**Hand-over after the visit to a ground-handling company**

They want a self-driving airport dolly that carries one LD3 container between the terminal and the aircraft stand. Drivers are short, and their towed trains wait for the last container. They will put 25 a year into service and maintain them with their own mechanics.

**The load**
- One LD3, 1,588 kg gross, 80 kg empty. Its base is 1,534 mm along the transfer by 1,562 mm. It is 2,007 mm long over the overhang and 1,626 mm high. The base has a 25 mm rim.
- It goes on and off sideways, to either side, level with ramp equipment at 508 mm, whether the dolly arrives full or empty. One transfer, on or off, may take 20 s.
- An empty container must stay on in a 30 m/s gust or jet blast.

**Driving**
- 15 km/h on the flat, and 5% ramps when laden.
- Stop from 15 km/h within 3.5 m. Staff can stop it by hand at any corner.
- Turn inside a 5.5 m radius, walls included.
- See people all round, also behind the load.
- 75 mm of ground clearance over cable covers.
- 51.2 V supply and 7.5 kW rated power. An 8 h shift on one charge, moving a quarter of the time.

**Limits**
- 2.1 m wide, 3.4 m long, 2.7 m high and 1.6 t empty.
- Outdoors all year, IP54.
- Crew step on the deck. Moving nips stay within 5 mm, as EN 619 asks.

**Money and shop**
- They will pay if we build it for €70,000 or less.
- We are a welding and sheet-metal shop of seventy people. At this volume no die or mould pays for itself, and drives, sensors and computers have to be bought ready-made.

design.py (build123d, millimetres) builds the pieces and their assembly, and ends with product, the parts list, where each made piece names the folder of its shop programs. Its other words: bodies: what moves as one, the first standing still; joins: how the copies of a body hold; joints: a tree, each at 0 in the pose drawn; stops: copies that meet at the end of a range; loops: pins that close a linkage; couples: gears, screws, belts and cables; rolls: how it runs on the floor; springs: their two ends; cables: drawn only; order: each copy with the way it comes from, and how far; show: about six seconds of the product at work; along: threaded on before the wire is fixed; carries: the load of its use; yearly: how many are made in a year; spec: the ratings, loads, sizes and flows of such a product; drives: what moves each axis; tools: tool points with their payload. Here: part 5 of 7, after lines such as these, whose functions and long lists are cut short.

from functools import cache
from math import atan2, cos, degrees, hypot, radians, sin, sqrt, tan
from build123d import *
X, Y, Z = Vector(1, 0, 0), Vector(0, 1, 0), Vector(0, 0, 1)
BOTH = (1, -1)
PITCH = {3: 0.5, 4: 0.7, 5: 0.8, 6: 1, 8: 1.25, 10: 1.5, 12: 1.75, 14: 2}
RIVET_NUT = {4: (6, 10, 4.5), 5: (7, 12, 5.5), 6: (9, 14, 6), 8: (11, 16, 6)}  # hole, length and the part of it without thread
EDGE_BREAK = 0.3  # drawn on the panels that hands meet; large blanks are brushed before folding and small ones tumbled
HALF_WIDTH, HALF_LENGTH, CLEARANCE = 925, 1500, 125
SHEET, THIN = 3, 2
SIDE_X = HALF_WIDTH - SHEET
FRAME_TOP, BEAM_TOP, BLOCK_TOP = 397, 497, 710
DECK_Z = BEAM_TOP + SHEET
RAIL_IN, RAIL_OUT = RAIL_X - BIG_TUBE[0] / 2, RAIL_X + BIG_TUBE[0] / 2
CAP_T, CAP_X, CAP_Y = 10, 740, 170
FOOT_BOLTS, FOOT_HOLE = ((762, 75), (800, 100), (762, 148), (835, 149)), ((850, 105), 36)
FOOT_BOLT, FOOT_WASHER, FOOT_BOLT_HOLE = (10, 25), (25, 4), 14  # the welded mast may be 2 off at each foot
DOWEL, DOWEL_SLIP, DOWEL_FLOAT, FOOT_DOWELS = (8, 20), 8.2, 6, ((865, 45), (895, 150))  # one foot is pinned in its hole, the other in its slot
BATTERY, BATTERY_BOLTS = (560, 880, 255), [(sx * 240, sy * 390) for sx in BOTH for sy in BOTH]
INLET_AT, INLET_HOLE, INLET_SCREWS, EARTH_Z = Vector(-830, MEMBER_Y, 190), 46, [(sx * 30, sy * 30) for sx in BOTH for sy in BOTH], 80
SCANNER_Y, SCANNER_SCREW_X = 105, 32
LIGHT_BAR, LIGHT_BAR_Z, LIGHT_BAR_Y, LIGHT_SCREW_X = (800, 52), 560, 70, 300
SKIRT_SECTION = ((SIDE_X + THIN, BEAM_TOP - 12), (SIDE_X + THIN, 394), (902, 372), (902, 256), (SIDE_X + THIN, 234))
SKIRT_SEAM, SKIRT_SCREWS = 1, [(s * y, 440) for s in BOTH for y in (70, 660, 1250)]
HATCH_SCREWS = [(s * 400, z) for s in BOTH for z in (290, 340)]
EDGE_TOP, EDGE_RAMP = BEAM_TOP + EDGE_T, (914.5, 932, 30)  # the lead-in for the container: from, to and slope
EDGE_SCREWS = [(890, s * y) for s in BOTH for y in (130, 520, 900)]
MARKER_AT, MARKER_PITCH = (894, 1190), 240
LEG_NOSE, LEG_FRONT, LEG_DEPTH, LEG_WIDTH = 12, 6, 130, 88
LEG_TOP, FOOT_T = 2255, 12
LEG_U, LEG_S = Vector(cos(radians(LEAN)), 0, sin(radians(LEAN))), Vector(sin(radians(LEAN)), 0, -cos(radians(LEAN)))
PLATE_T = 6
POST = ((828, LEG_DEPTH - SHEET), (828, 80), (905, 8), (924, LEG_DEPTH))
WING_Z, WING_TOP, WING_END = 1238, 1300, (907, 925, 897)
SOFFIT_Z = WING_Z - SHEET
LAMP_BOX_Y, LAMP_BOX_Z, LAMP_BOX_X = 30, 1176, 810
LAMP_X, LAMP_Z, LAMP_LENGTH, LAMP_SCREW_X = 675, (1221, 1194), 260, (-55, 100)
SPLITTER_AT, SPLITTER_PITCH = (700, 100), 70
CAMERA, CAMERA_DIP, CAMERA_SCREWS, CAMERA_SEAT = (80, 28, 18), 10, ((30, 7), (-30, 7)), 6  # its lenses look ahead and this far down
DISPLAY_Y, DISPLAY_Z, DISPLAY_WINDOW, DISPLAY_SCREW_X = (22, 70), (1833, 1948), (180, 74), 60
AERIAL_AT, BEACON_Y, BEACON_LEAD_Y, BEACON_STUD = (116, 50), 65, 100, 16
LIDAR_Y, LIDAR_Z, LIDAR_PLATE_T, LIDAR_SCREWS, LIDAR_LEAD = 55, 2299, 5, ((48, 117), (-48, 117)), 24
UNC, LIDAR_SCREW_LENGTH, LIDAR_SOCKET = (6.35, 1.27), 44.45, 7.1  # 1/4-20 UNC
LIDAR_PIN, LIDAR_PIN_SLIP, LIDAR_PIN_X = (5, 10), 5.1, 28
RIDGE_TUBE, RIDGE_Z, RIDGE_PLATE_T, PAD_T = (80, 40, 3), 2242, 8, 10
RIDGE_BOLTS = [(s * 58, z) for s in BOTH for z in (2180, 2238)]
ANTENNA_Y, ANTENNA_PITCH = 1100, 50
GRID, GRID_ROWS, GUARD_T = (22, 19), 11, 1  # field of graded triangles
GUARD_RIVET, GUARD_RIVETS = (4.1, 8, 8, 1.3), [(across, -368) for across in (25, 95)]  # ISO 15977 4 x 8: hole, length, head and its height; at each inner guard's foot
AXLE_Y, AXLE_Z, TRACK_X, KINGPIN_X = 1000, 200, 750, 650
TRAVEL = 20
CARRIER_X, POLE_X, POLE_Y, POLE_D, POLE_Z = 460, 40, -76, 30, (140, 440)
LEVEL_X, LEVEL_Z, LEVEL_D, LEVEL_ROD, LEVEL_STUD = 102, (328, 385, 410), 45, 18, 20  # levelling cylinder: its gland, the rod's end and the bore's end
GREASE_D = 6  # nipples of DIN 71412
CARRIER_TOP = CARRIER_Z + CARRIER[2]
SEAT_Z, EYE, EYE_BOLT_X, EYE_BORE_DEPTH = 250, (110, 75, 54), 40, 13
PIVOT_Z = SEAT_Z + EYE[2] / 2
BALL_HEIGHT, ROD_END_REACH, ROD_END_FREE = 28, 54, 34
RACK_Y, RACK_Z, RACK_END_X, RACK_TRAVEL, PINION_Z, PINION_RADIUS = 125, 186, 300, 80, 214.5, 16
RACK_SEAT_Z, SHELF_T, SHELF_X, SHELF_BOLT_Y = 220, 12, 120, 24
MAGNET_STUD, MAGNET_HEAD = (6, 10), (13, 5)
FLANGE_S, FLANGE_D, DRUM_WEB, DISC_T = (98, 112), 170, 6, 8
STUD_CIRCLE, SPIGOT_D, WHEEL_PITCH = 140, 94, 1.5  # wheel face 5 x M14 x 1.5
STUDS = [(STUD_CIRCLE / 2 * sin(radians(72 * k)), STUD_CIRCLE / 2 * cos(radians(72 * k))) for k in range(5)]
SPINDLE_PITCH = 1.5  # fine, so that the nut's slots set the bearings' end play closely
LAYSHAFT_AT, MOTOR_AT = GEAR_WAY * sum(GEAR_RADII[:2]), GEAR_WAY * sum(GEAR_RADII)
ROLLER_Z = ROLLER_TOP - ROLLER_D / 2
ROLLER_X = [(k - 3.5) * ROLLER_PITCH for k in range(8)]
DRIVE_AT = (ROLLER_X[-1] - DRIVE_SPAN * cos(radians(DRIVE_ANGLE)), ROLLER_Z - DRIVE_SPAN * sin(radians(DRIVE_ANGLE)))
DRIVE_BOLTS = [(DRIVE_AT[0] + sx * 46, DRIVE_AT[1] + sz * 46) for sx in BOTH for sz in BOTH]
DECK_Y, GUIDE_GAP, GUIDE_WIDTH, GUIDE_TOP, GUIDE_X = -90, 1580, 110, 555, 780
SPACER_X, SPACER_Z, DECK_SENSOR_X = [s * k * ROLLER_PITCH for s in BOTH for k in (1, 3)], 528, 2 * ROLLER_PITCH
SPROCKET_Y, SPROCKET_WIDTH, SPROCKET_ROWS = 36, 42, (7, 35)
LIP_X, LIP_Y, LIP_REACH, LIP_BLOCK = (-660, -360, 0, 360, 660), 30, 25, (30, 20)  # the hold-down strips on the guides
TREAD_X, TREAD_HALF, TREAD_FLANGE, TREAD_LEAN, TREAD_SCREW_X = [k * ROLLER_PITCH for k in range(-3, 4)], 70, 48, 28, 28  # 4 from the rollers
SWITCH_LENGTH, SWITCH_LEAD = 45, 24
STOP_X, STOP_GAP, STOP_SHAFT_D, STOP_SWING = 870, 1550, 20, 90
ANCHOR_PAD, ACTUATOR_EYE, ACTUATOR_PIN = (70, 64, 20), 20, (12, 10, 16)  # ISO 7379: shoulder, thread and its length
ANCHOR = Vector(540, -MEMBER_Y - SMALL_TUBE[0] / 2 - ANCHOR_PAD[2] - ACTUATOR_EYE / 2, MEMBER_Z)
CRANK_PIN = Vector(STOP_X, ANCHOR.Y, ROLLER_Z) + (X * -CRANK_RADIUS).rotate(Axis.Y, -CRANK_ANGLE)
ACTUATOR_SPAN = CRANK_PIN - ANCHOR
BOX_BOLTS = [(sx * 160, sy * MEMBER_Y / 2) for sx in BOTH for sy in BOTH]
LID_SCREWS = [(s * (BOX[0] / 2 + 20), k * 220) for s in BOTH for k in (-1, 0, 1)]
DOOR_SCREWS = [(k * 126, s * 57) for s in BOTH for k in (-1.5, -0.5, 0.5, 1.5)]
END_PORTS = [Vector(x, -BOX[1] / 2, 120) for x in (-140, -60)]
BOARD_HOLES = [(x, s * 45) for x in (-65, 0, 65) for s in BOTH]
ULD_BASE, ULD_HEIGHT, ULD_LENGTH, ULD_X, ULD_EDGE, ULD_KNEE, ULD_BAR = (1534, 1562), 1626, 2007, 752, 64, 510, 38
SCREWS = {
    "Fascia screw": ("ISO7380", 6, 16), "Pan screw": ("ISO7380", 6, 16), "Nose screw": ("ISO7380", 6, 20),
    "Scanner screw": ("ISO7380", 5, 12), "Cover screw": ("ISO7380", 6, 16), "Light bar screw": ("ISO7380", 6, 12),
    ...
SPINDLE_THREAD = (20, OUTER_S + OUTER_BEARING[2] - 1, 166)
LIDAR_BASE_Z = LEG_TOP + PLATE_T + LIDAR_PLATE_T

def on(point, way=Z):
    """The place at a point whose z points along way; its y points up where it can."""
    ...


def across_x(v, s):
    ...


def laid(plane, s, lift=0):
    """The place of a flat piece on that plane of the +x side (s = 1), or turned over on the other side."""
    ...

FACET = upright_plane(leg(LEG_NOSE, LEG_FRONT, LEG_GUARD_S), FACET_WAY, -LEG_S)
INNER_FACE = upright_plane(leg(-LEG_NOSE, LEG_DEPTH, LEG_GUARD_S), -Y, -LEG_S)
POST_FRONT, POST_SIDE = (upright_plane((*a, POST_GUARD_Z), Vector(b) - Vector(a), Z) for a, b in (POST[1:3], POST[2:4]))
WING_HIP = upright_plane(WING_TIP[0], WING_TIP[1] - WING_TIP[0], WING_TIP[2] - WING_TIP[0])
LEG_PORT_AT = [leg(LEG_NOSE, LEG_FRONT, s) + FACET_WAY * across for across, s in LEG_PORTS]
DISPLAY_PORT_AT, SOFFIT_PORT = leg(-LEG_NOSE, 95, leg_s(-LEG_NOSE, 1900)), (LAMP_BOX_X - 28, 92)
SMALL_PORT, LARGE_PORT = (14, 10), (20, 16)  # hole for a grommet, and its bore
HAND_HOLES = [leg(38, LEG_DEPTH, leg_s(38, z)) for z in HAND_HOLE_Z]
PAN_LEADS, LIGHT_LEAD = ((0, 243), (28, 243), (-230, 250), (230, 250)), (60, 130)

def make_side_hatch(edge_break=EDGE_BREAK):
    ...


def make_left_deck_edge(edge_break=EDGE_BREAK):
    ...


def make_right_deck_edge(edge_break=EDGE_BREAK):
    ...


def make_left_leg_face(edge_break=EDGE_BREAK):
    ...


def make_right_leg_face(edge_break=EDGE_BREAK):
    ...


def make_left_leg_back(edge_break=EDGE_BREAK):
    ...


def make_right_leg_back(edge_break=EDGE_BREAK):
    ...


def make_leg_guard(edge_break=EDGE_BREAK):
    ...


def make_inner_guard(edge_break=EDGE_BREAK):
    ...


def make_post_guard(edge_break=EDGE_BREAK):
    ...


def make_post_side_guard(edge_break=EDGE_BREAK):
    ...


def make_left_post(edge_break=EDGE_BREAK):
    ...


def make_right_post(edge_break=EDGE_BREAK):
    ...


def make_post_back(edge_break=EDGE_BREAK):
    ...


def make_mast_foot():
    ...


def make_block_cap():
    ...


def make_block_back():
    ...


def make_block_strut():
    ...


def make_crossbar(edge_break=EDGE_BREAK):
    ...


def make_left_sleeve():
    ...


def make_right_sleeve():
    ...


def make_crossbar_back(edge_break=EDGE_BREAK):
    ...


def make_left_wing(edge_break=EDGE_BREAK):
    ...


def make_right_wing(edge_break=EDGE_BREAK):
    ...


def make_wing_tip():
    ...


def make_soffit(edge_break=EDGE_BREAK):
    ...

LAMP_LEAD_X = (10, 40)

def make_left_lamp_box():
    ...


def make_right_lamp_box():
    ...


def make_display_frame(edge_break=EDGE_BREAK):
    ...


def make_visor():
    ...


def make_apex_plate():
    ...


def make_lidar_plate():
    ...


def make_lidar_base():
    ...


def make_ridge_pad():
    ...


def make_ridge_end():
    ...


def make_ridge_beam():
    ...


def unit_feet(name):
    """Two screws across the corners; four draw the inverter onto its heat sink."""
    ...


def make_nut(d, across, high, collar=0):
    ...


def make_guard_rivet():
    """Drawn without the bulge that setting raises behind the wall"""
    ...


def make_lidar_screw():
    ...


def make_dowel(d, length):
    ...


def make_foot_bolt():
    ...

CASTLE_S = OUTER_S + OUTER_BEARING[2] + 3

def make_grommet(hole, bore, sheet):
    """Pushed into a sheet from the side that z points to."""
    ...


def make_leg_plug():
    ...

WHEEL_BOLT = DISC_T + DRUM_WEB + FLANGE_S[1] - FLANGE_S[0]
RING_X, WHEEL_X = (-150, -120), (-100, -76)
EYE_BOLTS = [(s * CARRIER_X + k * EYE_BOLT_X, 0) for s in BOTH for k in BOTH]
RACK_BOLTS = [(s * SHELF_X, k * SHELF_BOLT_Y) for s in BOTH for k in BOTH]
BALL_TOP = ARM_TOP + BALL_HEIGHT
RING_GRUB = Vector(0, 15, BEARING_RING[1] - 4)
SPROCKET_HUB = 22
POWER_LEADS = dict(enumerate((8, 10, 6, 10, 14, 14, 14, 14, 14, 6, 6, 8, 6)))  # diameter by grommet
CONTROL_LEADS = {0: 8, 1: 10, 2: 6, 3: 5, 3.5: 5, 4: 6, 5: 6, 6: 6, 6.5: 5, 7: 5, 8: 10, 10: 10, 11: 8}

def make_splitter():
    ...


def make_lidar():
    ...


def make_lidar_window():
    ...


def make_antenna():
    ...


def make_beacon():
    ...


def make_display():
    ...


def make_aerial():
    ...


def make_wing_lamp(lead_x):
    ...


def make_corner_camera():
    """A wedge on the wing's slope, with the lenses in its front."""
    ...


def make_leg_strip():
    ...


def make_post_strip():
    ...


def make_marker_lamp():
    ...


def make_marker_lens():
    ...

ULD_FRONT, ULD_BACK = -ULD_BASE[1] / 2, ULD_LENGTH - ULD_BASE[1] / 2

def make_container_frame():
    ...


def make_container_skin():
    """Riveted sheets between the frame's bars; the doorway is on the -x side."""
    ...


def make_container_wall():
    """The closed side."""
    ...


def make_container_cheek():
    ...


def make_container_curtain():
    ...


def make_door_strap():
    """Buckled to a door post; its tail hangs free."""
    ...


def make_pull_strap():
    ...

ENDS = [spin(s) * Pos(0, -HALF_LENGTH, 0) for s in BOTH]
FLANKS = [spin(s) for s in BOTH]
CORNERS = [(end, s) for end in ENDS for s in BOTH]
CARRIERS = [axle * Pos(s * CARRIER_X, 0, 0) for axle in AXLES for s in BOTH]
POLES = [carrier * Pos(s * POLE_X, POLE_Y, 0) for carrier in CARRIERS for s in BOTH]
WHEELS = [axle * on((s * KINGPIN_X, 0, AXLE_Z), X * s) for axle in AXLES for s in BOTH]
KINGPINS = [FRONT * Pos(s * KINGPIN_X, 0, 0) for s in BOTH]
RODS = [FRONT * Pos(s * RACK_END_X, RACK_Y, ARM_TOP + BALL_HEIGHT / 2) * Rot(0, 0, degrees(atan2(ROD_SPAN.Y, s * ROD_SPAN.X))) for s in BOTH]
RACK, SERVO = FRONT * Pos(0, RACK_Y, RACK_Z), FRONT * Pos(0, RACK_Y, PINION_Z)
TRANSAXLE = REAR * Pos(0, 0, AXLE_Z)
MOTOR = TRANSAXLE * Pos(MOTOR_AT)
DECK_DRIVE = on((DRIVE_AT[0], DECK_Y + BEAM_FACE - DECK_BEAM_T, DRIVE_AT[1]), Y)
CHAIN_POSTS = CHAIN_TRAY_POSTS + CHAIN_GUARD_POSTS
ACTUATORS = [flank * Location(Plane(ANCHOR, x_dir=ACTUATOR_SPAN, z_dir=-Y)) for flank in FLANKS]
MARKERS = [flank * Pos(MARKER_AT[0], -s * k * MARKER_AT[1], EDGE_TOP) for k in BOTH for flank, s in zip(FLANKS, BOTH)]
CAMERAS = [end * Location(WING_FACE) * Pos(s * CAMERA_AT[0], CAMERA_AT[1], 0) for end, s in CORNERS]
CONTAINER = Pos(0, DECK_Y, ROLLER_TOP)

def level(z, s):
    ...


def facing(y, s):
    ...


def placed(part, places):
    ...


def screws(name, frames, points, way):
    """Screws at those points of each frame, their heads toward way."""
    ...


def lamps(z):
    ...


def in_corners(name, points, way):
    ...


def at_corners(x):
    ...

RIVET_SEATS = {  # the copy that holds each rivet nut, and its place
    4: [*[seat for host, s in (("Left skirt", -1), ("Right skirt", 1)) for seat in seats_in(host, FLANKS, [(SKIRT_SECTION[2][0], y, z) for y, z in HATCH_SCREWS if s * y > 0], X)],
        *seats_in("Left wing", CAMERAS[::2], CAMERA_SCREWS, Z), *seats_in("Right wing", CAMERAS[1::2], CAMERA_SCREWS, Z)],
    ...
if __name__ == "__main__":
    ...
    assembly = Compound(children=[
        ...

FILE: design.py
        *screws("Skirt screw", FLANKS, [(SIDE_X + THIN, y, z) for y, z in SKIRT_SCREWS], X),  # Skirt screw
        *placed(make_side_hatch(), [f * on(X * (SKIRT_SECTION[2][0] + SHEET / 2), X) for f in FLANKS]),  # Side hatch
        *screws("Hatch screw", FLANKS, [(SKIRT_SECTION[2][0] + SHEET, y, z) for y, z in HATCH_SCREWS], X),  # Hatch screw
        FLANKS[0] * make_left_deck_edge(),  # Left deck edge-1
        FLANKS[1] * make_right_deck_edge(),  # Right deck edge-1
        *screws("Edge screw", FLANKS, [(*p, EDGE_TOP) for p in EDGE_SCREWS], Z),  # Edge screw
        *placed(make_marker_lamp(), MARKERS),  # Marker lamp
        *placed(make_marker_lens(), MARKERS[:2]),  # Amber marker lens
        *placed(make_marker_lens(), MARKERS[2:]),  # White marker lens
        *screws("Marker screw", MARKERS, [(0, s * MARKER_PITCH / 2, 3) for s in BOTH], Z),  # Marker screw

        *placed(make_left_leg_face(EDGE_BREAK), ENDS),  # Left leg face
        *placed(make_right_leg_face(), ENDS),  # Right leg face
        *placed(make_left_leg_back(EDGE_BREAK), ENDS),  # Left leg back
        *placed(make_right_leg_back(), ENDS),  # Right leg back
        *placed(make_grommet(*LARGE_PORT, SHEET), [e * on(across_x(p, s), across_x(FACET.z_dir, s)) for e, s in CORNERS for p in LEG_PORT_AT]),  # Leg grommet
        *placed(make_grommet(*LARGE_PORT, SHEET), [e * on(across_x(DISPLAY_PORT_AT, s), across_x(-LEG_U, s)) for e, s in CORNERS]),  # Display grommet
        *placed(make_leg_plug(), [e * on(across_x(p, s), Y) for e, s in CORNERS for p in HAND_HOLES]),  # Leg plug
        *placed(make_mast_foot(), [e * level(BEAM_TOP + FOOT_T / 2, s) for e, s in CORNERS]),  # Mast foot
        *placed(make_dowel(*DOWEL), [e * Pos(s * x, y, BEAM_TOP - CAP_T) for e in ENDS for s, (x, y) in zip(BOTH, FOOT_DOWELS)]),  # Foot dowel
        *placed(make_foot_bolt(), [e * on((s * x, y, BEAM_TOP - CAP_T), -Z) for e, s in CORNERS for x, y in FOOT_BOLTS]),  # Foot bolt
        *placed(make_grommet(FOOT_HOLE[1], 31, CAP_T + FOOT_T - 1), [e * on((0, FOOT_HOLE[0][1], BEAM_TOP - CAP_T), -Z) for e in at_corners(FOOT_HOLE[0][0])]),  # Foot grommet
        *placed(make_block_strut(), [e * facing(SHEET + PLATE_T / 2, s) for e, s in CORNERS]),  # Block strut
        *placed(make_block_cap(), [e * level(BLOCK_TOP - PLATE_T / 2, s) for e, s in CORNERS]),  # Block cap
        *placed(make_block_back(), [e * facing(LEG_DEPTH + SHEET / 2, s) for e, s in CORNERS]),  # Block back
        *placed(make_left_post(EDGE_BREAK), ENDS),  # Left post
        *placed(make_right_post(), ENDS),  # Right post
        *placed(make_post_back(), [e * facing(LEG_DEPTH - SHEET / 2, s) for e, s in CORNERS]),  # Post back
        *placed(make_soffit(), [e * level(WING_Z - SHEET / 2, s) for e, s in CORNERS]),  # Soffit
        *placed(make_grommet(*SMALL_PORT, SHEET), [e * on((s * SOFFIT_PORT[0], SOFFIT_PORT[1], SOFFIT_Z), -Z) for e, s in CORNERS]),  # Soffit grommet
        *placed(make_left_wing(EDGE_BREAK), ENDS),  # Left wing
        *placed(make_right_wing(), ENDS),  # Right wing
        *placed(make_wing_tip(), [e * laid(WING_HIP, s, -SHEET / 2) for e, s in CORNERS]),  # Wing tip
        *placed(make_left_lamp_box(), ENDS),  # Left lamp box
        *placed(make_right_lamp_box(), ENDS),  # Right lamp box
        *placed(make_crossbar(), ENDS),  # Crossbar
        *placed(make_crossbar_back(), [e * facing(LEG_DEPTH + SHEET / 2, 1) for e in ENDS]),  # Crossbar back
        *placed(make_left_sleeve(), ENDS),  # Left sleeve
        *placed(make_right_sleeve(), ENDS),  # Right sleeve
        *placed(make_display_frame(), ENDS),  # Display frame
        *placed(make_visor(), [e * level(DISPLAY_Z[1] + PLATE_T / 2, 1) for e in ENDS]),  # Visor
        *placed(make_apex_plate(), [e * level(LEG_TOP + PLATE_T / 2, 1) for e in ENDS]),  # Apex plate
        *placed(make_ridge_pad(), [e * facing(LEG_DEPTH + PAD_T / 2, 1) for e in ENDS]),  # Ridge pad
        *placed(make_leg_guard(), [e * laid(FACET, s, GUARD_T / 2) for e, s in CORNERS]),  # Leg guard
        *placed(make_inner_guard(), [e * laid(INNER_FACE, s, GUARD_T / 2) for e, s in CORNERS]),  # Inner guard
        *placed(make_guard_rivet(), [e * on(across_x(INNER_FACE.from_local_coords((*p, GUARD_T)), s), across_x(-LEG_U, s)) for e, s in CORNERS for p in GUARD_RIVETS]),  # Guard rivet
        *placed(make_post_guard(), [e * laid(POST_FRONT, s, GUARD_T / 2) for e, s in CORNERS]),  # Post guard
        *placed(make_post_side_guard(), [e * laid(POST_SIDE, s, GUARD_T / 2) for e, s in CORNERS]),  # Post side guard
        *placed(make_leg_strip(), [e * facing(LEG_FRONT / 2, s) for e, s in CORNERS]),  # Leg strip
        *placed(make_post_strip(), [e * Pos(s * (POST[1][0] - 6), POST[1][1] + 9, 0) for e, s in CORNERS]),  # Post strip
        *placed(make_wing_lamp(LAMP_LEAD_X[0]), lamps(LAMP_Z[0])),  # White lamp
        *placed(make_wing_lamp(LAMP_LEAD_X[1]), lamps(LAMP_Z[1])),  # Amber lamp
        *in_corners("Lamp screw", [(LAMP_X + x, LAMP_BOX_Y + THIN, z) for z in LAMP_Z for x in LAMP_SCREW_X], Y),  # Lamp screw
        *placed(make_splitter(), [e * Pos(s * SPLITTER_AT[0], SPLITTER_AT[1], LAMP_BOX_Z + THIN) for e, s in CORNERS]),  # Splitter
        *in_corners("Splitter screw", [(SPLITTER_AT[0] + k * SPLITTER_PITCH / 2, SPLITTER_AT[1], LAMP_BOX_Z) for k in BOTH], -Z),  # Splitter screw
        *placed(make_corner_camera(), CAMERAS),  # Corner camera
        *screws("Camera screw", CAMERAS, [(*p, CAMERA_SEAT) for p in CAMERA_SCREWS], Z),  # Camera screw
        *placed(make_display(), [e * Pos(0, 0, DISPLAY_Z[0]) for e in ENDS]),  # Display
        *screws("Display screw", ENDS, [(s * DISPLAY_SCREW_X, AERIAL_AT[1], DISPLAY_Z[0]) for s in BOTH], -Z),  # Display screw
        *placed(make_aerial(), [e * Pos(*AERIAL_AT, DISPLAY_Z[0]) for e in ENDS]),  # Aerial
        *placed(make_nut(8, 13, 6.8), [e * Pos(*AERIAL_AT, DISPLAY_Z[0] + THIN) for e in ENDS]),  # Aerial nut
        *placed(make_beacon(), [e * Pos(0, BEACON_Y, DISPLAY_Z[1] + PLATE_T) for e in ENDS]),  # Beacon
        *placed(make_nut(10, 16, 8.4), [e * on((0, BEACON_Y, DISPLAY_Z[1]), -Z) for e in ENDS]),  # Beacon nut
        *placed(make_grommet(*SMALL_PORT, SHEET), [e * on((0, BEACON_LEAD_Y, DISPLAY_Z[1]), -Z) for e in ENDS]),  # Visor grommet
        *placed(make_lidar_plate(), [e * level(LIDAR_BASE_Z - LIDAR_PLATE_T / 2, 1) for e in ENDS]),  # Lidar plate
        *screws("Lidar plate screw", ENDS, [(*p, LIDAR_BASE_Z) for p in LIDAR_SCREWS], Z),  # Lidar plate screw
        *placed(make_lidar_base(), [e * Pos(0, LIDAR_Y, LIDAR_BASE_Z) for e in ENDS]),  # Lidar base
        *placed(make_lidar_screw(), [e * on((0, LIDAR_Y, LEG_TOP + PLATE_T), -Z) for e in ENDS]),  # Lidar screw
        *placed(make_dowel(*LIDAR_PIN), [e * Pos(s * LIDAR_PIN_X, LIDAR_Y, z - LIDAR_PIN[1] / 2) for e in ENDS for z in (LIDAR_BASE_Z, LIDAR_Z) for s in BOTH]),  # Lidar dowel
        *placed(make_grommet(*LARGE_PORT, SHEET), [e * on((0, LIDAR_Y + LIDAR_LEAD, LEG_TOP + PLATE_T), -Z) for e in ENDS]),  # Lidar grommet
        *placed(make_lidar(), [e * Pos(0, LIDAR_Y, LIDAR_Z) for e in ENDS]),  # Lidar
        *placed(make_lidar_window(), [e * Pos(0, LIDAR_Y, LIDAR_Z + 14) for e in ENDS]),  # Lidar window
        Pos(0, 0, RIDGE_Z) * make_ridge_beam(),  # Ridge beam-1
        *placed(make_ridge_end(), [e * facing(LEG_DEPTH + PAD_T + RIDGE_PLATE_T / 2, 1) for e in ENDS]),  # Ridge end
        *screws("Ridge bolt", ENDS, [(x, LEG_DEPTH + PAD_T + RIDGE_PLATE_T, z) for x, z in RIDGE_BOLTS], Y),  # Ridge bolt
        *placed(make_antenna(), [Pos(0, -s * ANTENNA_Y, RIDGE_Z + RIDGE_TUBE[1] / 2) for s in BOTH]),  # Antenna
        *screws("Antenna screw", FLANKS, [(0, -ANTENNA_Y + k * ANTENNA_PITCH / 2, RIDGE_Z + RIDGE_TUBE[1] / 2 + 4) for k in BOTH], Z),  # Antenna screw

        CONTAINER * make_container_frame(),  # Container frame-1
        CONTAINER * make_container_skin(),  # Container skin-1
        CONTAINER * Pos(ULD_X - 7, 0, 0) * make_container_wall(),  # Container wall-1
        CONTAINER * Pos(7 - ULD_X, 0, 0) * make_container_cheek(),  # Container cheek-1
        CONTAINER * Pos(1 - ULD_X, 0, 0) * make_container_curtain(),  # Container curtain-1
        *placed(make_door_strap(), [CONTAINER * Pos(-ULD_X, -ULD_FRONT - ULD_BAR / 2, z) for z in (260, 450, 830, 1200)]),  # Door strap
        *placed(make_pull_strap(), [CONTAINER * Pos(s * (ULD_X - ULD_BAR / 2 - 6), ULD_FRONT, 835) for s in BOTH]),  # Pull strap
    ])


# The product. Ends count 1 front, 2 rear; flanks 1 left (+x), 2 right.

S355, S235, C45, ALLOY, SHEET_AL, BAR_AL = "structural steel S355", "mild steel S235", "steel C45", "alloy steel 42CrMo4", "aluminium 5052-H32", "aluminium 6061-T6"
BLACK, GREY, PALE, BRIGHT, ZINC = "#141417 paint", "#55565e paint", "#b0b1b5 paint", "aluminium", "zinc steel"
TWO = list(zip((1, 2), BOTH))
FOUR = [(2 * e + j - 2, e, es, j, s) for e, es in TWO for j, s in TWO]  # corner, its end and side, with their signs
SIDES, WHEEL_NAMES = ("Left", "Right"), ("left front wheel", "right front wheel", "right rear wheel", "left rear wheel")


def made(material, finish, *names):
    return {name: {"folder": name.lower().replace(" ", "_"), "material": material, "finish": finish} for name in names}


def handed(*names):
    return [f"{side} {name}" for name in names for side in SIDES]


def bought(sold_as, finish, material, grams, threads=(), **more):
    return {"bought": sold_as, "finish": finish, "material": material, "grams": grams, **({"threads": list(threads)} if threads else {}), **more}


def threads(d, points, way, length, male=False, pitch=None):
    return [{"male": male, "d": d, "pitch": pitch or PITCH[d], "from": Vector(p), "to": Vector(p) + way * length} for p in points]


def boxed(name, sold_as, finish, grams):
    return {name: bought(sold_as, finish, "aluminium", grams, threads(5, unit_feet(name), Z, 10))}


TRANSAXLE_UNIT = "transaxle gearbox 16:1 with differential, drum brakes, AC motor 48 V 5.5 kW, spring brake 50 Nm and encoder, IP65"
RACK_UNIT = "steering rack with stop collars for a stroke of 160, planetary gearbox 100:1, servo motor 48 V 500 W and encoder"
DECK_UNIT = "brushless gear motor 48 V 550 W, angle gearbox 40:1 with extended bearing neck for 5 kN overhung load, holding brake and Hall sensors"
ACTUATOR_UNIT = "linear actuator 24 V 4 A 2500 N, stroke 50, self-locking, with end switches and overload cut-out"
LEVEL_UNIT = "double-acting hydraulic cylinder 32/18, stroke 50, 160 bar, with stroke sensor and a valve that floats, damps and locks"
THRUST_UNIT = "sealed kingpin thrust ball bearing 30 x 49 x 11, greased for life"
ISOLATOR_UNIT = "battery isolator switch 48 V 300 A with turn handle"
CONTAINER_UNIT = "LD3 air container AKE, IATA contour E"
LIDAR_UNIT, BAR_UNIT, BUTTON_UNIT = "spinning lidar 16 lines 12 V 8 W", "LED light bar 24 V 120 W", "emergency stop button 22 mm, two break contacts"
MARKER_UNIT, WHEEL_UNIT = "LED marker lamp 24 V 3 W", "solid rubber wheel 400 x 100 on a steel rim, 5 holes on 140"
STUD_THREADS = threads(14, [(*p, FLANGE_S[0]) for p in STUDS], Z, FLANGE_S[1] - FLANGE_S[0], pitch=WHEEL_PITCH)
LAMP_THREADS = threads(4, [X * x for x in LAMP_SCREW_X], Z, 11)
SWITCH_THREAD = threads(12, [Vector()], Z, SWITCH_LENGTH, True, 1)

pieces = {
    **made(S355, BLACK, "Main rail", "Cross member", "End member", "Outrigger", "Actuator anchor", "Tower", "Tower lug", "Tower foot", "Pole plate", "Tower stay", "Corner tie", "Recovery eye", "Deck gusset",
           "Lower beam", "Upper beam", "Corner upright", "Corner cap", "Side rail", "Front deck beam", "Rear deck beam", "Guide spacer", "Lip block", "Tread post", "Switch plate",
           "Front beam", "Axle seat", "Rack shelf", "Kingpin boss", "Knuckle plate", "Upper lug", "Steering arm"),
    **made(S235, BLACK, "Battery tray", "Battery hanger", "Inlet bracket", "Fascia", "Recess pan", "Sensor bracket", "Front cover", "Rear cover", "Light hood", *handed("skirt"), "Side hatch",
           "Chain tray", "Chain guard"),
    **made(S235, GREY, "Bumper insert"),
    **made(S355, GREY, "Roller tube", "Roller end"),
    **made(C45, GREY, "Roller shaft"),
    **made(S235, PALE, "Container guide"),
    **made(S355, PALE, "Guide lip"),
    **made(S235, ZINC, "Stop shaft", "Stop flag", "Pivot washer"),
    **made(S355, ZINC, "Carrier", "Axle eye", "Track rod", "Stop pawl"),
    "Front hub": {"folder": "front_hub", "material": C45, "finish": "blackened steel", "threads": STUD_THREADS},
    **made(C45, "chrome", "Guide pole"),
    **made(ALLOY, "steel", "Pivot pin", "Kingpin"),
    "Spindle": {"folder": "spindle", "material": ALLOY, "finish": "steel",
                "threads": threads(SPINDLE_THREAD[0], [Z * SPINDLE_THREAD[2]], -Z, SPINDLE_THREAD[2] - CASTLE_S, True, SPINDLE_PITCH)},
    **made("spring steel", "blackened steel", "Road spring"),
    **made("acetal (POM)", "black plastic", "Bump spacer"),
    **made("phosphor bronze", "bronze", "Eye bush", "Slotted bush"),
    **made(BAR_AL, BRIGHT, "Stop block", "Lidar base", "Ridge beam"),
    **made(SHEET_AL, BRIGHT, *handed("leg face", "leg back", "post", "wing", "sleeve"), "Post back", "Soffit", "Wing tip", "Crossbar", "Crossbar back", "Visor",
           "Apex plate", "Ridge pad", "Ridge end", "Lidar plate", "Power box", "Control box", "Box rim", "Box lid", "Box door", "Box lug", *handed("deck edge"), "Tread", "Belly plate"),
    **made(SHEET_AL, BLACK, *handed("lamp box"), "Display frame", "Mast foot", "Block strut", "Block cap", "Block back", "Leg guard", "Inner guard", "Post guard",
           "Post side guard", "Light bezel"),
    **made("PA12", "black plastic", "Scanner nose"),
    **made("FR4", "green", "Body controller"),

    **{name: {"bought": f"{standard} M{d}x{length}", **({"finish": "blackened steel"} if standard == "ISO7380" else {})} for name, (standard, d, length) in SCREWS.items()},
    "Wheel bolt": bought("flanged wheel bolt M14 x 1.5 x 28, grade 10.9", ZINC, "steel", 75, threads(14, [Vector()], -Z, WHEEL_BOLT, True, WHEEL_PITCH)),
    "Foot bolt": bought("socket screw M10 x 25, grade 8.8, with captive washer 25 x 4", ZINC, "steel", 42, threads(FOOT_BOLT[0], [Vector()], -Z, FOOT_BOLT[1] - FOOT_WASHER[1], True)),
    "Spindle nut": bought("castle nut DIN 935 M20 x 1.5", ZINC, "steel", 70, threads(SPINDLE_THREAD[0], [Vector()], Z, 22, pitch=SPINDLE_PITCH)),
    "Split pin": bought("split pin ISO 1234 4 x 36", ZINC, "steel", 4, set=True),
    "Spindle washer": {"bought": "ISO7089 M20"},
    "Tray nut": {"bought": "ISO7040 M10"},
    "Beacon nut": {"bought": "ISO4032 M10"},
    **{f"{name} standoff": {"bought": "STANDOFF M5x6"} for name in ("Lid", "Door")},
    "Nose sleeve": bought("flanged compression limiter M6 x 4", ZINC, "steel", 1.5),
    **{f"{name} nipple": bought("grease nipple DIN 71412 A M6 x 1", ZINC, "steel", 3, threads(GREASE_D, [Vector()], -Z, 5.5, True)) for name in ("Carrier", "Eye", "Kingpin")},
    **{f"Rivet nut M{d}": bought(f"flush blind rivet nut M{d}", ZINC, "steel", round((hole**2 - d**2) * length * 0.0056, 1), threads(d, [Z * -plain], -Z, length - plain))
       for d, (hole, length, plain) in RIVET_NUT.items()},
    "Lidar screw": bought("socket screw 1/4-20 UNC x 1 3/4", "stainless steel", "stainless steel", 11, threads(UNC[0], [Vector()], -Z, LIDAR_SCREW_LENGTH, True, UNC[1])),
    "Rod nut": {"bought": "ISO4035 M12"},
    "Aerial nut": {"bought": "ISO4032 M8"},
    "Foot dowel": {"bought": "ISO2338 8x20"},
    "Lidar dowel": {"bought": "ISO2338 5x10"},
    "Board standoff": {"bought": "STANDOFF M3x10"},
    "Actuator pin": bought("shoulder screw ISO 7379 12 x 20, M10", "blackened steel", "steel", 42, threads(ACTUATOR_PIN[1], [Z * -(ACTUATOR_EYE + 0.3)], -Z, ACTUATOR_PIN[2], True)),
    "Key": bought("parallel key ISO 773 6 x 6 x 28", "steel", "steel", 8),

    "Pole bush": bought("bronze bush ISO 4379 C 30 x 36 x 40 with grease grooves", "bronze", "phosphor bronze", 110),
    "Pole wiper": bought("press-in rod wiper 30 x 36 x 5", "black rubber", "rubber NBR", 2),
    "Kingpin bush": bought("flanged bronze bush ISO 4379 F 30 x 38 x 40 with grease grooves", "bronze", "phosphor bronze", 165),
    "Kingpin shim": bought("shim ring DIN 988 30 x 42 x 1, picked from 0.1 to 2 thick", "steel", "steel", 5),
    "Kingpin seal": bought("O-ring 45 x 5", "black rubber", "rubber NBR", 4),
    "Levelling barrel": bought(LEVEL_UNIT, "black paint", "steel", 1500, threads(12, [Z * POLE_Z[1]], -Z, 24)),
    "Levelling rod": bought(LEVEL_UNIT, "chrome", "steel", 250, threads(12, [Z * CARRIER_TOP], -Z, LEVEL_STUD, True)),
    "Levelling pack": bought("hydraulic power pack 48 V 600 W, 160 bar, 1.5 l/min, with tank, relief valve, valve block and CAN", BRIGHT, "aluminium", 7500),
    "Bump stop": bought("polyurethane buffer ring 42 x 13, bore 29, 92 Shore A", "#d9b64a plastic", "polyurethane rubber", 11),
    "Rebound stop": bought("polyurethane buffer ring 50 x 13, bore 29", "#d9b64a plastic", "polyurethane rubber", 20),
    "Thrust race": bought(THRUST_UNIT, "steel", "bearing steel", 42),
    "Thrust seat": bought(THRUST_UNIT, "steel", "bearing steel", 32),
    "Inner cone": bought("tapered roller bearing 30207", "steel", "bearing steel", 210),
    "Inner cup": bought("tapered roller bearing 30207", "steel", "bearing steel", 120),
    "Outer cone": bought("tapered roller bearing 30205", "steel", "bearing steel", 100),
    "Outer cup": bought("tapered roller bearing 30205", "steel", "bearing steel", 50),
    "Hub seal": bought("radial lip seal 45 x 72 x 8", "black rubber", "rubber NBR", 25),
    "Hub cap": bought("push-in grease cap 52, rubber over a steel shell", "black rubber", "rubber NBR", 24),
    "Rod end": bought("rod end M12 with spacers, sealed", ZINC, "steel", 85, threads(12, [X * 18], X, ROD_END_REACH - 18, True)),
    "Rod end ball": bought("rod end M12 with spacers, sealed", "steel", "bearing steel", 35),
    "Rack housing": bought(RACK_UNIT, BRIGHT, "aluminium", 2400, threads(10, [(*p, RACK_SEAT_Z - RACK_Z) for p in RACK_BOLTS], -Z, 22)),
    "Rack bar": bought(RACK_UNIT, "steel", "steel", 2900, threads(12, [(s * RACK_END_X, 0, BALL_TOP - RACK_Z) for s in BOTH], Z, 14 - BALL_TOP + RACK_Z)),
    "Rack pinion": bought(RACK_UNIT, "steel", "steel", 500),
    "Steering gearbox": bought(RACK_UNIT, BRIGHT, "steel", 3200),
    "Steering stator": bought(RACK_UNIT, "black paint", "steel", 2200),
    "Steering rotor": bought(RACK_UNIT, "steel", "steel", 900),
    "Steering encoder": bought(RACK_UNIT, "black plastic", "aluminium", 120),
    "Angle sensor": bought("magnetic angle sensor, absolute, two channels, 24 V", "black plastic", "plastic", 45, threads(4, [X * s * 13 for s in BOTH], -Z, 10)),
    "Sensor magnet": bought("diametral position magnet in a stainless M6 screw housing", "stainless steel", "stainless steel", 7, threads(MAGNET_STUD[0], [Vector()], -Z, MAGNET_STUD[1], True)),
    "Transaxle case": bought(TRANSAXLE_UNIT, "dark grey paint", "cast iron", 46000, threads(12, [(*p, SEAT_Z - AXLE_Z) for p in EYE_BOLTS], -Z, 20)),
    "Long half shaft": bought(TRANSAXLE_UNIT, "steel", "steel", 10500, STUD_THREADS),
    "Short half shaft": bought(TRANSAXLE_UNIT, "steel", "steel", 13000, STUD_THREADS),
    "Layshaft": bought(TRANSAXLE_UNIT, "steel", "steel", 2900),
    "Traction stator": bought(TRANSAXLE_UNIT, BRIGHT, "steel", 26000),
    "Traction rotor": bought(TRANSAXLE_UNIT, "steel", "steel", 14000),
    "Motor brake": bought(TRANSAXLE_UNIT, ZINC, "steel", 5500),
    "Motor encoder": bought(TRANSAXLE_UNIT, "black plastic", "aluminium", 200),
    "Axle brake": bought(TRANSAXLE_UNIT, ZINC, "steel", 2800),
    "Drum brake": bought("hydraulic drum brake 203 x 40 on its back plate", ZINC, "steel", 2800),
    "Brake drum": bought("brake drum 203 x 40, 5 holes on 140", "dark grey paint", "cast iron", 3300),
    "Rim": bought(WHEEL_UNIT, "grey paint", "steel", 8500),
    "Tyre": bought(WHEEL_UNIT, "black rubber", "rubber", 6000),
    "Brake actuator": bought("two-circuit hydraulic brake unit 48 V 300 W, CAN, with accumulator and a normally open valve that applies the brakes without power", BRIGHT, "aluminium", 6400),

    "Roller sleeve": bought("rubber lagging sleeve 70 x 76 x 1560", "black rubber", "rubber", 1250),
    "Bearing housing": bought("flange bearing unit UCFL204", "#35506e paint", "cast iron", 380),
    "Bearing ring": bought("flange bearing unit UCFL204", "steel", "bearing steel", 100, threads(6, [RING_GRUB], -Y, 5)),
    "Sprocket": bought("double sprocket 08B-1, 14 teeth, bore 20 with keyway", "steel", "steel", 450, threads(6, [(0, SPROCKET_HUB, SPROCKET_WIDTH / 2)], -Y, 9)),
    "Roller chain": bought("roller chain 08B-1, 46 links", "blackened steel", "steel", 410),
    "Drive chain": bought("roller chain 08B-1, 44 links", "blackened steel", "steel", 390),
    "Deck gearbox": bought(DECK_UNIT, BRIGHT, "aluminium", 3400, threads(8, [(x - DRIVE_AT[0], z - DRIVE_AT[1], 0) for x, z in DRIVE_BOLTS], -Z, 18)),
    "Deck motor": bought(DECK_UNIT, "black paint", "steel", 4200),
    "Deck output": bought(DECK_UNIT, "steel", "steel", 950),
    "Stop bush": bought("polymer flanged bush 20 x 23 x 21.5", "#c9c39a plastic", "acetal", 3),
    "Actuator case": bought(ACTUATOR_UNIT, "dark grey plastic", "aluminium", 1700),
    "Actuator rod": bought(ACTUATOR_UNIT, "stainless steel", "stainless steel", 300),
    "Load switch": bought("diffuse photocell M12 x 1, 24 V PNP, range 100", "nickel", "brass", 35, SWITCH_THREAD),
    "Stop switch": bought("inductive switch M12 x 1, 24 V PNP, range 4", "nickel", "brass", 35, SWITCH_THREAD),
    **{f"{name} switch nut": {"bought": "ISO4035 M12x1"} for name in ("Load", "Stop")},

    "Battery": bought("lithium iron phosphate battery 51.2 V 300 Ah with management board, protection, thermistors and touch-proof keyed sockets, IP67", "#2f3d52 paint", "steel", 200000, threads(10, BATTERY_BOLTS, Z, 20)),
    "Charger": bought("on-board charger 230 V to 58 V 50 A, IP67, with its fuses and travel interlock", BRIGHT, "aluminium", 5500),
    "Charge inlet": bought("panel inlet IEC 60309 230 V 16 A with cap, IP67", "#35506e plastic", "plastic", 160),
    "Inlet box": bought("back box for a 16 A inlet, with face seal and clamping gland M20, IP67", "grey plastic", "plastic", 190, threads(5, [(*p, -PLATE_T / 2) for p in INLET_SCREWS], -Z, 12)),
    "Earth lug": bought("ring terminal M6", "tin", "copper", 4),
    "Heat sink": bought("extruded heat sink 203 x 280 x 40, 11 fins, 0.2 K/W", "black paint", "aluminium", 2000),
    **boxed("Traction inverter", "traction inverter 48 V 350 A with precharge, brake output and safe torque off", "black plastic", 2900),
    **boxed("Main contactor", "contactor 48 V 250 A, coil 24 V", "black plastic", 650),

    **boxed("Isolator", ISOLATOR_UNIT, "black plastic", 410),
    "Isolator handle": bought(ISOLATOR_UNIT, "#c0281e plastic", "plastic", 40),
    **boxed("Main fuse", "main fuse 80 V 300 A in a panel holder with sealed cap", "black plastic", 300),
    **boxed("Safety fuse block", "panel fuse block 58 V with sealed cap and return bar: 10 A, 30 A and 25 A", "black plastic", 200),
    **boxed("Fuse block", "panel fuse block 58 V with sealed cap and return bar: 30 A and 20 A", "black plastic", 200),
    **boxed("Converter", "isolated converter 48 V to 24 V 35 A", BRIGHT, 900),
    **boxed("Steering drive", "servo drive 48 V 30 A, CAN, safe torque off", "#35506e paint", 450),
    **boxed("Deck drive", "brushless drive 48 V 30 A with brake output, CAN", "#35506e paint", 350),
    **boxed("Navigation computer", "fanless computer 24 V 90 W with two CAN ports, Ethernet switch and satellite receiver", "dark grey paint", 3200),
    **boxed("Safety controller", "two-channel safety controller 24 V 6 W with CAN, scanner inputs, radio stop and 10 A relay outputs, timed and instant", "#e0b400 plastic", 450),
    **boxed("Radio router", "cellular and wireless router 24 V 10 W", "grey paint", 550),
    **boxed("Inertial unit", "inertial measuring unit 24 V 1 W", "#d06a1c paint", 70),
    **boxed("Buffer battery", "DC UPS, regulated 24 V 30 A, with remote off: 25.6 V 9 Ah battery, its 28.8 V charger, protection and thermistor", "black plastic", 3000),
    **{f"{name} entry": bought(f"split cable entry plate for {len(leads)} plugged leads, clamping, IP65", "black rubber", "rubber EPDM", 100) for name, leads in (("Power", POWER_LEADS), ("Control", CONTROL_LEADS))},
    "Lid gasket": bought("closed-cell foam gasket 15 x 4.5, self-adhesive", "black rubber", "foam", 20),
    "Door gasket": bought("closed-cell foam gasket 10 x 4.5, self-adhesive", "black rubber", "foam", 7),
    "Guard rivet": bought("blind rivet 4 x 8, ISO 15977", BRIGHT, "aluminium", 0.4),
    "Leg plug": bought("blanking grommet for a 50 hole", "black rubber", "rubber EPDM", 6),
    "Isolator grommet": bought("push-in grommet for a 26 hole", "black rubber", "rubber EPDM", 2),
    "Foot grommet": bought("split sleeve grommet for a 36 hole", "black rubber", "rubber EPDM", 10),
    **{f"{name} grommet": bought("split grommet for a 14 hole", "black rubber", "rubber EPDM", 1) for name in ("Pan", "Cover", "Soffit", "Beam", "Visor", "Tray", "Box")},
    **{f"{name} grommet": bought("split grommet for a 20 hole", "black rubber", "rubber EPDM", 1) for name in ("Leg", "Display", "Lidar")},
    "Signal hub": bought("sealed input and output module 24 V 12 A with 12 V output, CAN, Ethernet switch and keyed M12 sockets", "dark grey plastic", "plastic", 1100),
    "Splitter": bought("sealed distributor 24 V, 6 keyed sockets", "black plastic", "plastic", 90, threads(4, [X * s * SPLITTER_PITCH / 2 for s in BOTH], Z, 10)),

    "Lidar": bought(LIDAR_UNIT, BRIGHT, "aluminium", 790, threads(UNC[0], [Vector()], Z, LIDAR_SOCKET, False, UNC[1])),
    "Lidar window": bought(LIDAR_UNIT, "#1b2a78 plastic", "polycarbonate", 40),
    "Antenna": bought("satellite positioning antenna 5 V on its stalk", "#d8dade plastic", "plastic", 420),
    "Aerial": bought("broadband rod aerial with M8 stud", "black plastic", "plastic", 80, threads(8, [Vector()], Z, 14, True)),
    "Beacon": bought("LED beacon 24 V 9 W, amber, with M10 stud", "#e0811a plastic", "polycarbonate", 300, threads(10, [Vector()], -Z, BEACON_STUD, True)),
    "Display": bought("two-line LED display 24 V 12 W, IP65", "#1c2427 plastic", "plastic", 700, threads(4, [(s * DISPLAY_SCREW_X, AERIAL_AT[1], THIN) for s in BOTH], Z, 11)),
    "White lamp": bought("LED position lamp 24 V 4 W, white", "#c9ccd2 plastic", "polycarbonate", 130, LAMP_THREADS),
    "Amber lamp": bought("LED indicator lamp 24 V 4 W, amber", "#e0811a plastic", "polycarbonate", 130, LAMP_THREADS),
    "Corner camera": bought("stereo camera 12 V 2 W in a wedge housing, IP67", "black plastic", "plastic", 60),
    "Leg strip": bought("LED strip light 24 V 19 W in silicone, 16 x 6", "#eceeff plastic", "silicone", 230),
    "Beam strip": bought("LED strip light 24 V 16 W in silicone, 20 x 12", "#eceeff plastic", "silicone", 450),
    "Post strip": bought("LED strip light 24 V 5 W in silicone, 12 x 12", "#eceeff plastic", "silicone", 90),
    "Insert strip": bought("LED strip light 24 V 7 W in silicone, 10 x 11", "#eceeff plastic", "silicone", 100),
    "Light bar": bought(BAR_UNIT, "black paint", "aluminium", 3600, threads(6, [(s * LIGHT_SCREW_X, LIGHT_BAR_Y, DECK_Z) for s in BOTH], Z, 12)),
    "Light bar lens": bought(BAR_UNIT, "chrome", "polycarbonate", 300),
    "Scanner": bought("safety laser scanner 24 V 5 W", "black plastic", "plastic", 450, threads(5, [X * s * SCANNER_SCREW_X for s in BOTH], Z, 11)),
    "Stop button": bought(BUTTON_UNIT, "#c0281e plastic", "plastic", 30, threads(22, [Z * -SHEET], -Z, 13, True, 1)),
    "Button contacts": bought(BUTTON_UNIT, "black plastic", "plastic", 20, threads(22, [Z * -SHEET], -Z, 15, False, 1)),
    "Marker lamp": bought(MARKER_UNIT, "black plastic", "plastic", 200),
    "Amber marker lens": bought(MARKER_UNIT, "#e0811a plastic", "polycarbonate", 60),
    "White marker lens": bought(MARKER_UNIT, "#c9ccd2 plastic", "polycarbonate", 60),

    "Container frame": bought(CONTAINER_UNIT, BRIGHT, "aluminium", 48000, prop=True),
    "Container skin": bought(CONTAINER_UNIT, "#d5d6da paint", "aluminium", 19000, prop=True),
    "Container wall": bought(CONTAINER_UNIT, "#d5d6da paint", "aluminium", 8000, prop=True),
    "Container cheek": bought(CONTAINER_UNIT, "#d5d6da paint", "aluminium", 1500, prop=True),
    "Container curtain": bought(CONTAINER_UNIT, "#4b4a8c plastic", "fabric", 2000, prop=True),
    "Door strap": bought(CONTAINER_UNIT, "#a3242b plastic", "fabric", 40, prop=True),
    "Pull strap": bought(CONTAINER_UNIT, "#7d3a36 plastic", "fabric", 30, prop=True),
}


def batch(k, n, *names):
    """The k-th n copies of each piece."""
    return [f"{name}-{n * (k - 1) + i + 1}" for name in names for i in range(n)]


def one(k, *names):
    return batch(k, 1, *names)


RACK_PARTS = ("Rack housing", "Steering gearbox", "Steering stator", "Steering encoder")
TRANSAXLE_PARTS = ("Transaxle case", "Traction stator", "Motor brake", "Motor encoder")
CONTAINER_COPIES = one(1, "Container frame", "Container skin", "Container wall", "Container cheek", "Container curtain") + batch(1, 4, "Door strap") + batch(1, 2, "Pull strap")


def axle_mounts(e):
    return batch(e, 2, "Axle eye", "Eye nipple", "Eye bush", "Slotted bush") + batch(e, 4, "Eye bolt")


def road_wheel(k):
    return one(k, "Brake drum", "Rim", "Tyre") + batch(k, 5, "Wheel bolt")


bodies = {
    "chassis": [],
    **{f"carrier {k}": one(k, "Carrier", "Pivot pin", "Pivot washer", "Pivot bolt", "Levelling rod") + batch(k, 4, "Pole bush", "Pole wiper") + batch(k, 2, "Carrier nipple", "Bump spacer") for k, *_ in FOUR},
    "front axle": axle_mounts(1) + one(1, "Front beam", "Sensor bracket", "Angle sensor", *RACK_PARTS) + batch(1, 4, "Kingpin bush", "Rack bolt")
    + [f"Rivet nut M6-{n}" for n, (host, _) in enumerate(RIVET_SEATS[6], 1) if host == "Front beam-1"]
    + batch(1, 2, "Axle seat", "Rack shelf", "Kingpin boss", "Kingpin nipple", "Kingpin seal", "Thrust seat", "Bracket screw", "Sensor screw"),
    "rack": ["Rack bar-1"] + one(1, "Rod end ball", "Ball bolt") + one(3, "Rod end ball", "Ball bolt"),
    "pinion": ["Rack pinion-1"],
    "steering rotor": ["Steering rotor-1"],
    **{f"track rod {j}": one(j, "Track rod") + batch(j, 2, "Rod end", "Rod nut") for j in (1, 2)},
    **{f"knuckle {j}": one(j, "Kingpin shim", "Thrust race", "Kingpin", "Kingpin lock", "Knuckle plate", "Upper lug", "Steering arm", "Spindle", "Inner cone", "Outer cone", "Spindle washer",
                           "Spindle nut", "Split pin", "Drum brake") + batch(j, 4, "Brake screw") + one(2 * j, "Rod end ball", "Ball bolt") + magnet
       for j, magnet in ((1, ["Sensor magnet-1"]), (2, []))},
    **{WHEEL_NAMES[j - 1]: road_wheel(j) + one(j, "Front hub", "Inner cup", "Outer cup", "Hub seal", "Hub cap") for j in (1, 2)},
    "rear axle": axle_mounts(2) + one(1, *TRANSAXLE_PARTS) + batch(1, 2, "Axle brake"),
    WHEEL_NAMES[2]: road_wheel(3) + ["Long half shaft-1"],
    WHEEL_NAMES[3]: road_wheel(4) + ["Short half shaft-1"],
    "layshaft": ["Layshaft-1"],
    "traction rotor": ["Traction rotor-1"],
    "deck output": ["Deck output-1"] + one(9, "Sprocket", "Key", "Sprocket grub"),
    **{f"roller {k}": one(k, "Roller tube", "Roller sleeve", "Roller shaft", "Sprocket", "Key", "Sprocket grub") + batch(k, 2, "Roller end", "Bearing ring", "Ring grub") for k in range(1, 9)},
    **{f"stop {f}": one(f, "Stop shaft", "Stop flag") + batch(f, 2, "Stop pawl") + one(2 * f, "Actuator pin") for f in (1, 2)},
    **{f"actuator {f}": one(f, "Actuator case") for f in (1, 2)},
    **{f"actuator rod {f}": one(f, "Actuator rod") for f in (1, 2)},
    "container": CONTAINER_COPIES,
}


def joined(how, these, those):
    return [[a, b, how] for a in these for b in those]


def corner_joins(k, e, es, j, s):
    """Steel is MIG welded, C45 and 42CrMo4 preheated, aluminium TIG welded; guards and strips are bonded with acrylic foam tape."""
    f = 1 if s * es > 0 else 2
    face, back, post, wing, sleeve, lamp_box = ([f"{SIDES[j - 1]} {name}-{e}"] for name in ("leg face", "leg back", "post", "wing", "sleeve", "lamp box"))
    welds = [(one(k, "Tower"), one(f, "Main rail") + one(k, "Tower stay", "Tower lug", "Tower foot")), (one(k, "Tower stay", "Recovery eye"), one(e, "Lower beam")),
             (one(k, "Recovery eye"), one(k, "Tower stay")), (one(k, "Deck gusset"), one(f, "Main rail") + [("Front deck beam-1", "Rear deck beam-1")[e - 1]]),
             (one(f, "Main rail", "Side rail"), one(e, "End member")), (one(f, "Main rail"), one(e, "Cross member")),
             (one(f, "Main rail", "Side rail"), [("Front deck beam-1", "Rear deck beam-1")[e - 1]]),
             (one(k, "Corner tie"), one(e, "End member") + one(k, "Corner upright")), (one(k, "Corner upright", "Corner cap"), one(e, "Upper beam")),
             (one(k, "Corner upright"), one(e, "Lower beam") + one(k, "Corner cap")), (one(k, "Corner cap"), one(f, "Side rail")),
             (face, back), (one(k, "Mast foot"), face + back + one(k, "Block strut", "Block back")), (one(k, "Block cap"), face + post + one(k, "Block strut", "Block back", "Post back")),
             (post, one(k, "Post back", "Soffit")), (one(k, "Soffit"), face + wing + one(k, "Wing tip")), (wing, face + one(k, "Wing tip")), (lamp_box, face + one(k, "Soffit")),
             (back, sleeve + one(e, "Crossbar", "Crossbar back", "Display frame", "Visor", "Ridge pad")), (face, one(e, "Apex plate"))]
    bonds = [(face, one(k, "Leg guard", "Leg strip")), (back, one(k, "Inner guard")), (post, one(k, "Post guard", "Post side guard", "Post strip")),
             (one(e, "Bumper insert"), one(k, "Insert strip"))]
    presses = [(one(k, "Carrier"), batch(k, 4, "Pole bush", "Pole wiper") + one(k, "Pivot pin")), (one(k, "Axle eye"), batch(e, 2, ("Eye bush", "Slotted bush")[j - 1])),
               (one(k, "Stop block"), one(k, "Stop bush")), (one(k, "Corner cap"), one(k, "Foot dowel", "Foot grommet")),
               (face, batch(k, 2, "Leg grommet")), (back, one(k, "Display grommet") + batch(k, len(HAND_HOLES), "Leg plug")), (one(k, "Soffit"), one(k, "Soffit grommet"))]
    presses += [(one(p, "Guide pole"), one(p, "Bump stop", "Rebound stop")) for p in (2 * k - 1, 2 * k)]
    crimps = [(back, batch(k, len(GUARD_RIVETS), "Guard rivet"))]
    return [join for how, pairs in (("weld", welds), ("glue", bonds), ("press", presses), ("crimp", crimps)) for pair in pairs for join in joined(how, *pair)]


def paired_joins(n):
    """Those of end n, of flank n and of side n of the front axle."""
    box = [("Power box-1", "Control box-1")[n - 1]]
    welds = [(one(n, "Main rail"), batch(n, 3, "Outrigger") + one(n, "Battery hanger")), (one(n, "Side rail"), batch(n, 3, "Outrigger")), (one(3 * n - 2, "Outrigger"), one(n, "Actuator anchor")),
             (one(3 * n - 1, "Outrigger"), one(n, "Switch plate")), (box, one(n, "Box rim") + batch(n, len(BOX_BOLTS), "Box lug")),
             ([("Front deck beam-1", "Rear deck beam-1")[n - 1]], batch(n, 4, "Guide spacer") + batch(n, len(LIP_X), "Lip block")), (one(n, "Recess pan"), one(n, "Bumper insert")),
             ([("Front cover-1", "Rear cover-1")[n - 1]], one(n, "Light hood")), (one(n, "Left leg back"), one(n, "Right leg back")), (one(n, "Left leg face"), one(n, "Right leg face")),
             (one(n, "Crossbar"), one(n, "Crossbar back")), (["Ridge beam-1"], one(n, "Ridge end")), (one(n, "Stop shaft"), batch(n, 2, "Stop pawl") + one(n, "Stop flag")),
             (["Front beam-1"], one(n, "Axle seat", "Rack shelf", "Kingpin boss")), (one(n, "Knuckle plate"), one(n, "Upper lug", "Steering arm", "Spindle"))]
    welds += [([f"Cross member-{n}" if abs(x) < RAIL_IN else f"Outrigger-{(1, 3, 6, 4)[n - 1 + 2 * (x < 0)]}"], [post]) for x, post in zip(TREAD_X, batch(n, len(TREAD_X), "Tread post"))]
    bonds = [(one(n, "Upper beam"), one(n, "Beam strip")), (one(n, "Light bar"), one(n, "Light bezel", "Light bar lens")),
             (one(n, "Box rim"), one(n, "Lid gasket")), (box, one(n, "Door gasket"))]
    presses = [(one(n, "Kingpin boss"), batch(n, 2, "Kingpin bush")), (one(2 * n - 1, "Kingpin bush"), one(n, "Kingpin seal")),
               (box, batch(n, len(DOOR_SCREWS), "Door standoff")), (one(n, "Lidar base"), batch(n, 4, "Lidar dowel")), (one(n, "Front hub"), one(n, "Inner cup", "Outer cup", "Hub seal", "Hub cap")),
               (one(n, "Recess pan"), batch(n, len(PAN_LEADS), "Pan grommet")), ([("Front cover-1", "Rear cover-1")[n - 1]], one(n, "Cover grommet")),
               (one(n, "Box rim"), batch(n, len(LID_SCREWS), "Lid standoff")), *[(one(n, host), one(n, f"{name} grommet")) for host, name in (("Upper beam", "Beam"), ("Visor", "Visor"), ("Lidar plate", "Lidar"))]]
    return [join for how, pairs in (("weld", welds), ("glue", bonds), ("press", presses)) for pair in pairs for join in joined(how, *pair)]


GUARD_SPACERS = [f"Guide spacer-{2 * len(SPACER_X) + n}" for n in range(1, len(CHAIN_POSTS) + 1)]

joins = [
    *[join for corner in FOUR for join in corner_joins(*corner)],
    *[join for n in (1, 2) for join in paired_joins(n)],
    *[join for k in range(1, 9) for join in joined("weld", one(k, "Roller tube", "Roller shaft"), batch(k, 2, "Roller end")) + joined("glue", one(k, "Roller tube"), one(k, "Roller sleeve"))],
    *joined("press", ["Control box-1"], batch(1, len(BOARD_HOLES), "Board standoff")),
    *[[f"{name} entry-1", f"{name} box-1", "glue"] for name in ("Power", "Control")],  # bedded in sealant
    *joined("press", ["Power box-1"], ["Isolator grommet-1", *batch(1, len(END_PORTS), "Box grommet")]),
    ["Inlet bracket-1", "Outrigger-4", "weld"],
    *joined("weld", ["Rear deck beam-1"], GUARD_SPACERS),
    *joined("press", ["Chain tray-1"], batch(1, 2, "Tray grommet")),
    *[join for k, *_ in FOUR for join in joined("rests", batch(k, 2, "Bump spacer"), one(k, "Carrier"))],
    *[[f"Rivet nut M{d}-{n}", host, "crimp"] for d, seats in RIVET_SEATS.items() for n, (host, _) in enumerate(seats, 1)],
]


def joint(name, kind, parent, moves, place, axis, **more):
    """The place's origin lies on the axis."""
    return {"name": name, "type": kind, "on": parent, "moves": moves, "at": place.position, "axis": axis, **more}


STEER_INNER, STEER_OUTER = 39.5, 31
STOP_AXIS = Vector(STOP_X, ANCHOR.Y, ROLLER_Z)
STROKE = (STOP_AXIS + (CRANK_PIN - STOP_AXIS).rotate(Axis.Y, -STOP_SWING) - ANCHOR).length - ACTUATOR_SPAN.length
STOPS_DOWN = {f"{side.lower()} stop actuator": STROKE for side in SIDES}

joints = [
    *[joint(f"suspension {k}", "slide", "chassis", f"carrier {k}", POLES[2 * k - 2] * Pos(0, 0, PIVOT_Z), Z, range=[-TRAVEL, TRAVEL]) for k, *_ in FOUR],
    # The slot at the other carrier limits an axle's roll to 2.5 degrees.
    *[joint(f"{axle} roll", "hinge", f"carrier {k}", axle, CARRIERS[k - 1] * Pos(0, 0, PIVOT_Z), Y) for k, axle in ((1, "front axle"), (3, "rear axle"))],
    joint("steering", "slide", "front axle", "rack", RACK, X, range=[-RACK_TRAVEL, RACK_TRAVEL]),
    joint("pinion", "hinge", "front axle", "pinion", SERVO, Y),
    joint("steering rotor", "hinge", "front axle", "steering rotor", SERVO, Y),
    joint("left kingpin", "hinge", "front axle", "knuckle 1", KINGPINS[0] * Pos(0, 0, AXLE_Z), Z, range=[-STEER_OUTER, STEER_INNER]),
    joint("right kingpin", "hinge", "front axle", "knuckle 2", KINGPINS[1] * Pos(0, 0, AXLE_Z), Z, range=[-STEER_INNER, STEER_OUTER]),
    *[joint(f"track rod {j}", "hinge", "rack", f"track rod {j}", RODS[j - 1], Z) for j in (1, 2)],  # ball joints
    *[joint(name, "hinge", parent, name, place * Pos(0, 0, FLANGE_S[0]), X) for name, parent, place in zip(WHEEL_NAMES, ("knuckle 1", "knuckle 2", "rear axle", "rear axle"), WHEELS)],
    joint("layshaft", "hinge", "rear axle", "layshaft", TRANSAXLE * Pos(LAYSHAFT_AT + X * WHEEL_X[0]), X),
    joint("traction rotor", "hinge", "rear axle", "traction rotor", MOTOR, X),
    joint("deck", "hinge", "chassis", "deck output", DECK_DRIVE, Y),
    *[joint(f"roller {k}", "hinge", "chassis", f"roller {k}", Pos(x, DECK_Y, ROLLER_Z), Y) for k, x in enumerate(ROLLER_X, 1)],
    *[joint(f"{side.lower()} stop", "hinge", "chassis", f"stop {f}", FLANKS[f - 1] * Pos(STOP_X, 0, ROLLER_Z), Y * -s, range=[0, STOP_SWING]) for (f, s), side in zip(TWO, SIDES)],
    *[joint(f"actuator pivot {f}", "hinge", "chassis", f"actuator {f}", ACTUATORS[f - 1], Y) for f in (1, 2)],
    *[joint(f"{side.lower()} stop actuator", "slide", f"actuator {f}", f"actuator rod {f}", ACTUATORS[f - 1], across_x(ACTUATOR_SPAN.normalized(), s), range=[0, STROKE])
      for (f, s), side in zip(TWO, SIDES)],
    joint("container", "slide", "chassis", "container", CONTAINER, X, range=[-2 * HALF_WIDTH, 2 * HALF_WIDTH], comes_out=True, loose=True, after=STOPS_DOWN),
]
